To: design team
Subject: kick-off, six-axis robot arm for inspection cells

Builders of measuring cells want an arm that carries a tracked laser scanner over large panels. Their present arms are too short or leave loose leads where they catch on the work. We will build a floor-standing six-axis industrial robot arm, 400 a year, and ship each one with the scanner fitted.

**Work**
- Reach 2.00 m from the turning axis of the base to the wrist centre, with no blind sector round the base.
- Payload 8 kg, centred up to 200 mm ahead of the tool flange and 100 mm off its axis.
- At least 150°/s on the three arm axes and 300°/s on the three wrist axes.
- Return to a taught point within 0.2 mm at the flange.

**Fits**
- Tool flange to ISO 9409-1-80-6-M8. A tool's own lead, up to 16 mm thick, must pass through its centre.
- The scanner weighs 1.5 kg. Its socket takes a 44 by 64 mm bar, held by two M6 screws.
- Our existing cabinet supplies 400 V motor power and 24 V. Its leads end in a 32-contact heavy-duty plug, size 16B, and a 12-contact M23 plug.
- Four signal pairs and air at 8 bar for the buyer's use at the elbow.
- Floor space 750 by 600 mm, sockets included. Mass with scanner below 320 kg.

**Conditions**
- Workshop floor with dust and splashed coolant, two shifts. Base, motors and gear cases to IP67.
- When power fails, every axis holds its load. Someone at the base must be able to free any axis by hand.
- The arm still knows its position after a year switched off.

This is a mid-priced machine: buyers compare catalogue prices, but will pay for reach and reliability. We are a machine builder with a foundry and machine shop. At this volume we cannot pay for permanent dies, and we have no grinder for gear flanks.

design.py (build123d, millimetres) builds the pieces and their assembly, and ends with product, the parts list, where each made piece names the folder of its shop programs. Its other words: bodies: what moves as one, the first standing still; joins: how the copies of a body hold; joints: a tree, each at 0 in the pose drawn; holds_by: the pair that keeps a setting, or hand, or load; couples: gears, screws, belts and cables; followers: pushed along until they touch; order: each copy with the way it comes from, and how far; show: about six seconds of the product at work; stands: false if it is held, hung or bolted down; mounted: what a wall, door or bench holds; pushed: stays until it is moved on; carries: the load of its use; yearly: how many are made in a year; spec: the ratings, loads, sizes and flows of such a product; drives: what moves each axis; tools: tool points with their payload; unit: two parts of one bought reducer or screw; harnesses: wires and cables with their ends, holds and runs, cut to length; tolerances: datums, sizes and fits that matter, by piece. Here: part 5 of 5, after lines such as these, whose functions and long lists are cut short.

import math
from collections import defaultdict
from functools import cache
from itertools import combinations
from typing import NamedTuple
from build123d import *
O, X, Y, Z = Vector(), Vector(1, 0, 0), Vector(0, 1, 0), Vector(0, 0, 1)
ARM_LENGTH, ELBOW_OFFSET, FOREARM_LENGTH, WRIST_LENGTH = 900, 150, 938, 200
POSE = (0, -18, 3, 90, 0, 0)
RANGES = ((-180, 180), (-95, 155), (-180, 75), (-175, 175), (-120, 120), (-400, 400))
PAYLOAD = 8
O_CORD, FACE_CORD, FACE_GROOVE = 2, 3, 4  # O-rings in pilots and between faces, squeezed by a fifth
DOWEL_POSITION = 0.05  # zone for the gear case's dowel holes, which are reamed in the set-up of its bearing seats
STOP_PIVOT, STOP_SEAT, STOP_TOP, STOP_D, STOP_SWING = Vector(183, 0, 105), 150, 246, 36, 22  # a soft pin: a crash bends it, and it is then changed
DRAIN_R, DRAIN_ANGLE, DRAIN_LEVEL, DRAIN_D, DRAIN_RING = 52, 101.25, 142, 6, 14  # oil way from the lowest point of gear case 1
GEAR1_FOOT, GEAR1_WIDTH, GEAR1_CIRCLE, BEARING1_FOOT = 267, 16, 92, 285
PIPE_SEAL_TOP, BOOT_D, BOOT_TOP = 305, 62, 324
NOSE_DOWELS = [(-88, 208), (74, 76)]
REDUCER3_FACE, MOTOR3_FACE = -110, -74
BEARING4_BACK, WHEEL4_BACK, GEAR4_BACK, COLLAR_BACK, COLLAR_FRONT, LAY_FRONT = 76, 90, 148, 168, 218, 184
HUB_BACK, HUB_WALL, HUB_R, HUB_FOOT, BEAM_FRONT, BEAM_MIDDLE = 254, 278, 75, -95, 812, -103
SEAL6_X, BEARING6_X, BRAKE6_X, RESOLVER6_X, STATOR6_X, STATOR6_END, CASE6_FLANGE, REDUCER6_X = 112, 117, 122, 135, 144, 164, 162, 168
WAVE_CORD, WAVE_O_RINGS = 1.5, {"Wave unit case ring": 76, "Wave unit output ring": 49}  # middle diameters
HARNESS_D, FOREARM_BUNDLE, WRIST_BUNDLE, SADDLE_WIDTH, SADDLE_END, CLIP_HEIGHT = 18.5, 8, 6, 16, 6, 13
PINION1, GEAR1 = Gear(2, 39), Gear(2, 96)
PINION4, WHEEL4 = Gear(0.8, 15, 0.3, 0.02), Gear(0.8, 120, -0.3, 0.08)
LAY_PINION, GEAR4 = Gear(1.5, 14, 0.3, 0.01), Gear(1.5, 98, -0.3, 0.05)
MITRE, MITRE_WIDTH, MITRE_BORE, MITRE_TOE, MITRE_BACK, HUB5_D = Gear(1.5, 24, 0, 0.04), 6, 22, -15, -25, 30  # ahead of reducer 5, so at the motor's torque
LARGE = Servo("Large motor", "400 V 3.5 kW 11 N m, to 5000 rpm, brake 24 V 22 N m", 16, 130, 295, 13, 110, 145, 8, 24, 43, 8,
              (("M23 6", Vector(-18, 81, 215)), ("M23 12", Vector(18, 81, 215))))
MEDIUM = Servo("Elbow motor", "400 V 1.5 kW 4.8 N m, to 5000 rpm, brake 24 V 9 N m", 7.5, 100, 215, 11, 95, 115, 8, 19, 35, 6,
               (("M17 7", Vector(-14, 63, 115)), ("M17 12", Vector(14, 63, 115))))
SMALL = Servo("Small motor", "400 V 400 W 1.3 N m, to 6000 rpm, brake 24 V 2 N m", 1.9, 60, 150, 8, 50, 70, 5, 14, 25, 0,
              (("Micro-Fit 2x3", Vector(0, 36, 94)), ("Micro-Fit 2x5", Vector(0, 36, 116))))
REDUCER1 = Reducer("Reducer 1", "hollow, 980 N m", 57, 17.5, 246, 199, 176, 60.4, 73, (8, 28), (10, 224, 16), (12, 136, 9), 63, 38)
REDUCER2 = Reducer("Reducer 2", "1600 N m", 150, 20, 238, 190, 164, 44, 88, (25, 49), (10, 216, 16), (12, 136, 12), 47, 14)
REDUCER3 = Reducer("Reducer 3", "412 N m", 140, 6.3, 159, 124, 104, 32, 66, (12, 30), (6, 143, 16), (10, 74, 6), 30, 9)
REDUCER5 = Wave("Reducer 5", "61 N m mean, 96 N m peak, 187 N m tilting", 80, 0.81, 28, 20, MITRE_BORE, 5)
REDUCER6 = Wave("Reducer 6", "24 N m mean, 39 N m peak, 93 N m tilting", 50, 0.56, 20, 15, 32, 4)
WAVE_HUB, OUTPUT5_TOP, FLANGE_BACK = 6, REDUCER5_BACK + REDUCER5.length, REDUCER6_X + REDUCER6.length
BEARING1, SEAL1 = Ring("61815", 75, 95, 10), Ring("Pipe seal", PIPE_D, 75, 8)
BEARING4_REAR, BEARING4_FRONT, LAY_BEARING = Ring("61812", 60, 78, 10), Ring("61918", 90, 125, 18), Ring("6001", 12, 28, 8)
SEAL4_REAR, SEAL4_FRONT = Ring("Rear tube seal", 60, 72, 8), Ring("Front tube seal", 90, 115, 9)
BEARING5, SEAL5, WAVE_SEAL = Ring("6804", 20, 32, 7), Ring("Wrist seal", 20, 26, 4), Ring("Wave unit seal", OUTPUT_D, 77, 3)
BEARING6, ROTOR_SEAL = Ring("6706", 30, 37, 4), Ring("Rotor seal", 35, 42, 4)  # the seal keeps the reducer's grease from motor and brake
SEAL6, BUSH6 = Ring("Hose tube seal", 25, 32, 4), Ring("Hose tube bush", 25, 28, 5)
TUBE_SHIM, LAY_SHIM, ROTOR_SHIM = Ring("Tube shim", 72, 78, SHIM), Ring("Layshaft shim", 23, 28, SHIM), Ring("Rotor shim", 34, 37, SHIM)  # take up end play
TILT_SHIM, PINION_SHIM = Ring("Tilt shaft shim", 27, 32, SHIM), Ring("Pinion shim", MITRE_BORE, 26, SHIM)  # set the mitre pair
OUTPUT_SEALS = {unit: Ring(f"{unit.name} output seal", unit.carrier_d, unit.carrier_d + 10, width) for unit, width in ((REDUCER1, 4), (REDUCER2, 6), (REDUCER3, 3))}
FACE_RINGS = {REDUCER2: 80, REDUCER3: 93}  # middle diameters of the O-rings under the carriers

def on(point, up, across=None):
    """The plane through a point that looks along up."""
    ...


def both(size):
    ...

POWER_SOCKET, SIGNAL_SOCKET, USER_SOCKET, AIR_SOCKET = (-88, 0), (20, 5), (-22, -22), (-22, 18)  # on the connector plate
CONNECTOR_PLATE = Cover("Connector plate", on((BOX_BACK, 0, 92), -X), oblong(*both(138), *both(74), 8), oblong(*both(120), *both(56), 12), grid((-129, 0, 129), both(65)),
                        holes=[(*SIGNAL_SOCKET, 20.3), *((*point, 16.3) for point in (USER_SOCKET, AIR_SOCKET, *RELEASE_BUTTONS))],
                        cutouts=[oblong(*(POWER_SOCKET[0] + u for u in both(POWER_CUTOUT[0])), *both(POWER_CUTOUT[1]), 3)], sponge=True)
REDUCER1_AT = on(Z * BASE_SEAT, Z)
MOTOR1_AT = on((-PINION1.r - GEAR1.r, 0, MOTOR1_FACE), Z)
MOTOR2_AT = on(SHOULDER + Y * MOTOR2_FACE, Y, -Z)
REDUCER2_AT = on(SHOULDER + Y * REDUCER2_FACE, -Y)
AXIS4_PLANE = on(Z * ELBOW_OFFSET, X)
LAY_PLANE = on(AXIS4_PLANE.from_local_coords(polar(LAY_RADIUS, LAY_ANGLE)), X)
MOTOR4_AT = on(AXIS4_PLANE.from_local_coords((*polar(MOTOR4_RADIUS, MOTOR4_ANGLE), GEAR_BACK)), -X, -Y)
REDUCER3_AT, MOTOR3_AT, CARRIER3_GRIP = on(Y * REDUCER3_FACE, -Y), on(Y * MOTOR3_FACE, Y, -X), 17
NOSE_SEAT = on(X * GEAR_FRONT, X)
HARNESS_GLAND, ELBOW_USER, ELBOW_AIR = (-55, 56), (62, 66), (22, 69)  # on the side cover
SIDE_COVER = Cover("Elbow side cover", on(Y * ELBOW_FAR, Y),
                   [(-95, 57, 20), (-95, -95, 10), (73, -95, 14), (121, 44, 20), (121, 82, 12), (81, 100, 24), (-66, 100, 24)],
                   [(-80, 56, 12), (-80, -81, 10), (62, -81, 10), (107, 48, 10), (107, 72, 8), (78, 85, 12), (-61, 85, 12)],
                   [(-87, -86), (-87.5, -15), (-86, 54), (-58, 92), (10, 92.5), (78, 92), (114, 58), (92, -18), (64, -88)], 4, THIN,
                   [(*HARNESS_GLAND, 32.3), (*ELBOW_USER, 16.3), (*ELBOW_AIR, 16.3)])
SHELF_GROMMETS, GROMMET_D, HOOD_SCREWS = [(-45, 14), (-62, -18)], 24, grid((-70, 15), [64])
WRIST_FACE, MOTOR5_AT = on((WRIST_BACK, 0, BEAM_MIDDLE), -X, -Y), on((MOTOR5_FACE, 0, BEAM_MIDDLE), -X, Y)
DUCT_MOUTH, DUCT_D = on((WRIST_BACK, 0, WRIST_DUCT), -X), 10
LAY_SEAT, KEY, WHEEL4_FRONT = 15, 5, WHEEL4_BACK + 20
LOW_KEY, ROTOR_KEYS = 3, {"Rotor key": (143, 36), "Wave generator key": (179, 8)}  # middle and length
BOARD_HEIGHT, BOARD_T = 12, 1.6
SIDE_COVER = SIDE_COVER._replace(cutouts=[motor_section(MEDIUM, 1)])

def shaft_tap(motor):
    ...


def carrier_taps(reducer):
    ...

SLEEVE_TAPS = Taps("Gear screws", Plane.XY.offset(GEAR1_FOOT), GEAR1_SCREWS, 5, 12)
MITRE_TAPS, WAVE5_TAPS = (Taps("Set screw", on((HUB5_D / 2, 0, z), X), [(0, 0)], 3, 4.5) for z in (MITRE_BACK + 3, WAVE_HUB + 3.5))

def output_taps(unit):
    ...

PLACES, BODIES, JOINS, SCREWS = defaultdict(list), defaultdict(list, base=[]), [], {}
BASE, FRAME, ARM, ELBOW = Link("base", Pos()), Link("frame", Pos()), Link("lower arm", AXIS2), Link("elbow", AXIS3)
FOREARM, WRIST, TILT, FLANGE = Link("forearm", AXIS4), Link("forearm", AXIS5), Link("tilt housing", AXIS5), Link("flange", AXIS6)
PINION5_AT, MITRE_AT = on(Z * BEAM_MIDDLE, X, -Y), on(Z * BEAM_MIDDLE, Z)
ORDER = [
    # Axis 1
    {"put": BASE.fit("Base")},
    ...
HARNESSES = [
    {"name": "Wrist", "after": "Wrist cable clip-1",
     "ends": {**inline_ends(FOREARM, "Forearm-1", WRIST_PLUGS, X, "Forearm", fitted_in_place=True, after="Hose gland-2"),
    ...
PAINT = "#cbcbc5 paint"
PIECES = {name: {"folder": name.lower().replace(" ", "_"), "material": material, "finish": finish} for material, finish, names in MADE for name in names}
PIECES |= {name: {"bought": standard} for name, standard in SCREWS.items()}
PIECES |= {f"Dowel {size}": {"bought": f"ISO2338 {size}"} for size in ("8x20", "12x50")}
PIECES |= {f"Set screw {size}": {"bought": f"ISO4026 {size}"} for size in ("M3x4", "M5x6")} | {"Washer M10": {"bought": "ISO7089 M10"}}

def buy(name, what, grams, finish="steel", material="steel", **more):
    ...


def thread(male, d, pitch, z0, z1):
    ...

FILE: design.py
def buy_o_ring(name, pilot):
    PIECES[f"{name} O-ring"] = {"bought": f"ORING {pilot - 1.6 * O_CORD:g}x{O_CORD}", "material": "rubber NBR"}


for unit in (LARGE, MEDIUM, SMALL):
    for part, share, finish in (("case", 0.2, PAINT), ("cap", 0.03, PAINT), ("stator", 0.38, "copper"), ("rotor", 0.22, "steel"), ("brake", 0.14, "blackened steel"),
                                ("resolver", 0.01, "brass"), ("bearing", 0.01, "steel")):
        buy(f"{unit.name} {part}", f"AC servomotor {unit.side} mm {unit.rating}, with resolver and shaft seal", 1000 * unit.kg * share, finish)
    buy_o_ring(unit.name, unit.pilot)
for unit in (REDUCER1, REDUCER2, REDUCER3):
    what = f"cycloidal reducer {unit.ratio}:1, {unit.rating}, with angular main bearings and output lip seal"
    for part, share, finish in (("case", 0.33, PAINT), ("carrier", 0.4, "steel"), ("cycloid disc", 0.07, "blackened steel"), ("crankshaft", 0.015, "steel"), ("main bearing", 0.018, "brass"),
                                ("input sleeve" if unit is REDUCER1 else "input gear", 0.035, "blackened steel")):
        buy(f"{unit.name} {part}", what, 1000 * unit.kg * share, finish)
    buy(OUTPUT_SEALS[unit].name, what, unit.kg, "black rubber", "rubber NBR")
    PIECES[f"{unit.name} carrier"]["threads"] = carrier_taps(unit).threads
    buy_o_ring(unit.name, unit.pilot_d)
for name, bore in (("Stop pin", STOP_D), ("Pipe", REDUCER1.bore), ("Drain", DRAIN_RING - 0.4 * O_CORD)):
    buy_o_ring(name, bore)
PIECES |= {f"{unit.name} face ring": {"bought": f"ORING {d - FACE_CORD}x{FACE_CORD}", "material": "rubber NBR"} for unit, d in FACE_RINGS.items()}
for ring in (TUBE_SHIM, LAY_SHIM, ROTOR_SHIM, TILT_SHIM, PINION_SHIM):
    buy(ring.name, f"shim washer {ring.bore} x {ring.d}, 0.2 to 0.8 thick in steps of 0.05", (ring.d ** 2 - ring.bore ** 2) * ring.width / 160)
for unit in (LARGE, MEDIUM):
    PIECES[f"{unit.name} rotor"]["threads"] = shaft_tap(unit).threads
PIECES["Reducer 1 input sleeve"]["threads"] = SLEEVE_TAPS.threads
for ring, grams in ((BEARING1, 150), (BEARING4_REAR, 110), (BEARING4_FRONT, 590), (BEARING6, 8)):
    for part, share in (("inner", 0.35), ("outer", 0.65)):
        buy(f"Bearing {ring.name} {part} ring", f"ball bearing {ring.name}{'-2RS' * (ring is BEARING6)}, {ring.bore} x {ring.d} x {ring.width}", grams * share)
PIECES |= {f"Bearing {ring.name} {part} ring": {"bought": f"BEARING {ring.name}"} for ring in (LAY_BEARING, BEARING5) for part in ("inner", "outer")}
for ring in (SEAL1, SEAL4_REAR, SEAL4_FRONT, SEAL5, SEAL6, ROTOR_SEAL, WAVE_SEAL):
    buy(ring.name, f"radial lip seal {ring.bore} x {ring.d} x {ring.width}", (ring.d ** 2 - ring.bore ** 2) * ring.width / 800, "black rubber", "rubber NBR")
for unit in (REDUCER5, REDUCER6):
    what = f"hollow strain wave reducer size 20, {unit.ratio}:1, {unit.rating}, with crossed roller bearing"
    buy(f"{unit.name} flexspline", what, 400 * unit.kg)
    buy(f"{unit.name} circular spline", what, 480 * unit.kg, "blackened steel", threads=output_taps(unit).threads)
    buy(f"{unit.name} wave generator", what, 120 * unit.kg, threads=WAVE5_TAPS.threads * (unit is REDUCER5))
PIECES |= {name: {"bought": f"ORING {d - WAVE_CORD}x{WAVE_CORD}", "material": "rubber NBR"} for name, d in WAVE_O_RINGS.items()}
buy("Mitre gear", f"hardened and ground bevel gear for 1:1, module {MITRE.module}, {MITRE.teeth} teeth, bore {MITRE_BORE}", 36, threads=MITRE_TAPS.threads)
buy(BUSH6.name, f"polymer plain bearing {BUSH6.bore} x {BUSH6.d} x {BUSH6.width}", 1, "black plastic", "PA6")
for name, (_, length) in ROTOR_KEYS.items():
    buy(name, f"low parallel key DIN 6885-3 A {KEY} x {LOW_KEY} x {length}", length / 9)
for fixed, moving, what, grams, finish in (("stator", "rotor", "frameless servomotor 60 mm 400 V 250 W 0.55 N m", 340, "copper"), ("brake", "brake hub", "spring-applied brake 24 V 6 W 0.8 N m", 260, "blackened steel"),
                                           ("resolver", "resolver rotor", "pancake resolver 7 V 10 kHz", 130, "brass")):
    buy(f"Axis 6 {fixed}", what, 0.8 * grams, finish)
    buy(f"Axis 6 {moving}", what, 0.2 * grams)
buy("Pull dowel", "hardened dowel ISO 8735 12 x 60, tapped for drawing it out", 50)
buy("Diamond pin 8x20", "hardened diamond locating pin, shank 8 m6 x 10, head 8 e8 x 10", 6.5)
buy("Key", "parallel key DIN 6885 A 5 x 5 x 16", 3)
buy("Oil plug", "magnetic oil plug M10x1 with captive seal", 9, PAINT, threads=[thread(True, 10, 1, 0, -8)])
buy("Damper", "polyurethane buffer 44 x 26 x 30 with steel sleeves", 45, "#b4b4ae plastic", "polyurethane")
buy("Wrist buffer", "polyurethane buffer 70 x 12 x 10 with steel sleeves", 12, "#b4b4ae plastic", "polyurethane")
buy("Spacer", "hexagon spacer M3 x 12, tapped through", 2, "brass", "brass", threads=[thread(False, 3, 0.5, 0, BOARD_HEIGHT)])
for name, size in (("Forearm cable clip", FOREARM_BUNDLE), ("Wrist cable clip", WRIST_BUNDLE)):
    buy(name, f"snap cable clip {size} mm with M4 insert", size / 5, "black plastic", "PA6", threads=[thread(False, 4, 0.7, 0, 7)])
buy("Battery", "primary battery pack 7.2 V 2.6 Ah with fuse and leads", 55, "blue plastic", "ABS")
buy("Power socket", "heavy-duty bulkhead socket size 16B, 32 contacts 500 V 16 A", 320, "#a8a8a4 paint", "aluminium")
for name, what, grams, finish, d, reach in (("Signal socket", "M23 panel socket, 12 contacts", 55, "nickel", 20, 14), ("User socket", "M12 panel socket, 12 contacts", 20, "nickel", 16, 14),
                                            ("Air fitting", "push-in bulkhead fitting for 6 mm hose", 22, "nickel", 16, 14), ("Brake release button", "push button 16 mm 24 V 5 A with guard collar", 18, "nickel", 16, 24),
                                            ("Hose gland", "conduit gland M20", 6, "black plastic", 20, 8), ("Harness gland", "split conduit gland M32", 36, "black plastic", 32, 8)):
    buy(name, what, grams, finish, "brass" if finish == "nickel" else "PA6", threads=[thread(True, d, 1.5, 0, -reach)])
for d in (16, 20, 32):
    buy(f"Lock nut M{d}", f"gland lock nut M{d}x1.5", d / 3, "nickel", "brass", threads=[thread(False, d, 1.5, 0, 4)])
for name, bore in (("Wrist harness grommet", FOREARM_BUNDLE), ("Motor 4 grommet", WRIST_BUNDLE)):
    buy(name, f"slit cable grommet {GROMMET_D} x {bore}", 3, "black rubber", "rubber EPDM")
buy("Duct grommet", f"slit cable grommet {DUCT_D} x {WRIST_BUNDLE}", 0.7, "black rubber", "rubber EPDM")
buy("Trunk boot", f"cable sealing grommet {BOOT_D} x {HARNESS_D}, potted onto the wires", 26, "black rubber", "rubber EPDM")
buy("Scanner head", "optically tracked laser scanner", 1000, "#3a3a3a plastic", "PC", prop=True)
buy("Scanner cage", "optically tracked laser scanner", 450, "#1c1c1c plastic", "PC", prop=True)


def hinge(name, parent, child, plane, limits=None):
    return {"name": name, "type": "hinge", "on": parent.body, "moves": child, "at": parent.at(plane.origin), "axis": parent.way(plane.z_dir)} | ({"range": limits} if limits else {})


def axis(number, parent, child, plane):
    return hinge(f"axis {number}", parent, child.body, plane, [limit - POSE[number - 1] for limit in RANGES[number - 1]])


def drive(number, stator, rotor, rated, peak, speed):
    return {"joint": f"axis {number}", "by": [stator, rotor], "rated": rated, "peak": peak, "speed": speed, "brake": True}


def move(seconds, *angles):
    return {"move": {f"axis {k}": angle for k, angle in enumerate(angles, 1)}, "seconds": seconds}


product = {
    "name": "Six-axis industrial robot, 8 kg, 2.00 m, with laser scanner",
    "yearly": 400,
    "pieces": PIECES,
    "bodies": BODIES,
    "joins": JOINS,
    "joints": [
        axis(1, BASE, FRAME, REDUCER1_AT), axis(2, FRAME, ARM, on(REDUCER2_AT.origin, Y)), axis(3, ARM, ELBOW, on((0, REDUCER3_FACE, ARM_LENGTH), Y)),
        axis(4, ELBOW, FOREARM, AXIS4_PLANE.offset(COLLAR_FRONT)), axis(5, WRIST, TILT, on(Z * BEAM_MIDDLE, Z)), axis(6, TILT, FLANGE, Plane.YZ.offset(FLANGE_BACK)),
        hinge("stop pin", BASE, "stop pin", on(STOP_PIVOT, X), both(STOP_SWING)) | {"holds_by": ["Stop pin O-ring-1", "Base-1"]},
        hinge("centre gear", FRAME, "centre gear", on(Z * GEAR1_FOOT, Z)), hinge("rotor 1", FRAME, "rotor 1", MOTOR1_AT),
        hinge("rotor 2", FRAME, "rotor 2", MOTOR2_AT), hinge("rotor 3", ELBOW, "rotor 3", MOTOR3_AT),
        hinge("layshaft", ELBOW, "layshaft", LAY_PLANE.offset(GEAR4_BACK)), hinge("rotor 4", ELBOW, "rotor 4", on(MOTOR4_AT.origin, X)),
        hinge("tilt shaft", WRIST, "tilt shaft", MITRE_AT), hinge("rotor 5", WRIST, "rotor 5", on(MOTOR5_AT.origin, X)),
        hinge("rotor 6", TILT, "rotor 6", Plane.YZ.offset(STATOR6_X)),
    ],
    "followers": [{"joint": "stop pin", "between": ["Stop pin-1", "Frame-1"], "pushed": True}],
    "couples": [
        {"follows": "centre gear", "drive": "axis 1", "ratio": -REDUCER1.ratio, "between": ["Reducer 1 input sleeve-1", "Reducer 1 carrier-1"], "unit": True},
        {"follows": "rotor 1", "drive": "centre gear", "ratio": -GEAR1.teeth / PINION1.teeth, "between": ["Motor 1 pinion-1", "Centre gear-1"]},
        {"follows": "rotor 2", "drive": "axis 2", "ratio": -REDUCER2.ratio, "between": ["Reducer 2 input gear-1", "Reducer 2 case-1"], "unit": True},
        {"follows": "rotor 3", "drive": "axis 3", "ratio": REDUCER3.ratio, "between": ["Reducer 3 input gear-1", "Reducer 3 crankshaft-1"], "unit": True},
        {"follows": "layshaft", "drive": "axis 4", "ratio": -GEAR4.teeth / LAY_PINION.teeth, "between": ["Layshaft-1", "Tube gear-1"]},
        {"follows": "rotor 4", "drive": "layshaft", "ratio": -WHEEL4.teeth / PINION4.teeth, "between": ["Motor 4 pinion-1", "Layshaft wheel-1"]},
        {"follows": "tilt shaft", "drive": "axis 5", "ratio": REDUCER5.ratio + 1, "between": ["Reducer 5 wave generator-1", "Reducer 5 circular spline-1"], "unit": True},
        {"follows": "rotor 5", "drive": "tilt shaft", "ratio": -1, "between": ["Mitre gear-2", "Mitre gear-1"]},
        {"follows": "rotor 6", "drive": "axis 6", "ratio": REDUCER6.ratio + 1, "between": ["Reducer 6 wave generator-1", "Reducer 6 circular spline-1"], "unit": True},
    ],
    # Each rating is the lesser of what the motor gives through its gearing and what that gearing bears.
    "drives": [
        drive(1, "Large motor stator-1", "Large motor rotor-1", 980, 2450, 175), drive(2, "Large motor stator-2", "Large motor rotor-2", 1400, 3900, 175),
        drive(3, "Elbow motor stator-1", "Elbow motor rotor-1", 410, 1030, 175), drive(4, "Small motor stator-1", "Small motor rotor-1", 65, 150, 360),
        drive(5, "Small motor stator-2", "Small motor rotor-2", 45, 90, 360), drive(6, "Axis 6 stator-1", "Axis 6 rotor-1", 17, 39, 500),
    ],
    "tools": [{"on": "Tool flange-1", "at": FLANGE.at(O), "payload_kg": PAYLOAD}],
    "carries": [{"on": ["Tool flange-1"], "newtons": 10 * PAYLOAD}],
    "harnesses": HARNESSES,
    "tolerances": {piece: {"features": [{"at": NOSE_SEAT.from_local_coords((*point, side)), "position": DOWEL_POSITION} for point in NOSE_DOWELS]}
                   for piece, side in zip(("Elbow housing", "Gear case nose"), both(5))},
    "order": ORDER,
    "show": [move(1.4, -16, 12, 34, -90, 59, 90), move(1.1, 16, 12, 34, -80, 59, 110), move(0.9, 16, 30, 38, -80, 37, 110),
             move(1.1, -16, 30, 38, -100, 37, 70), move(1.2, 35, 10, 20, -90, -65, 0), move(1.2, 0, 0, 0, 0, 0, 0)],
    "stands": False,
    "mounted": ["Base-1"],
    "spec": {"grams": 279000,
             "volts": 400,
             "ip": 67,  # of base, motors and gear cases; the elbow's motor room only keeps off splashes, and the hollow arms are open
             "flows": [{"of": "air", "bar": 8, "in": CONNECTOR_PLATE.top.from_local_coords((*AIR_SOCKET, 10)), "out": ELBOW.at(SIDE_COVER.top.from_local_coords((*ELBOW_AIR, 10)))}]},
}
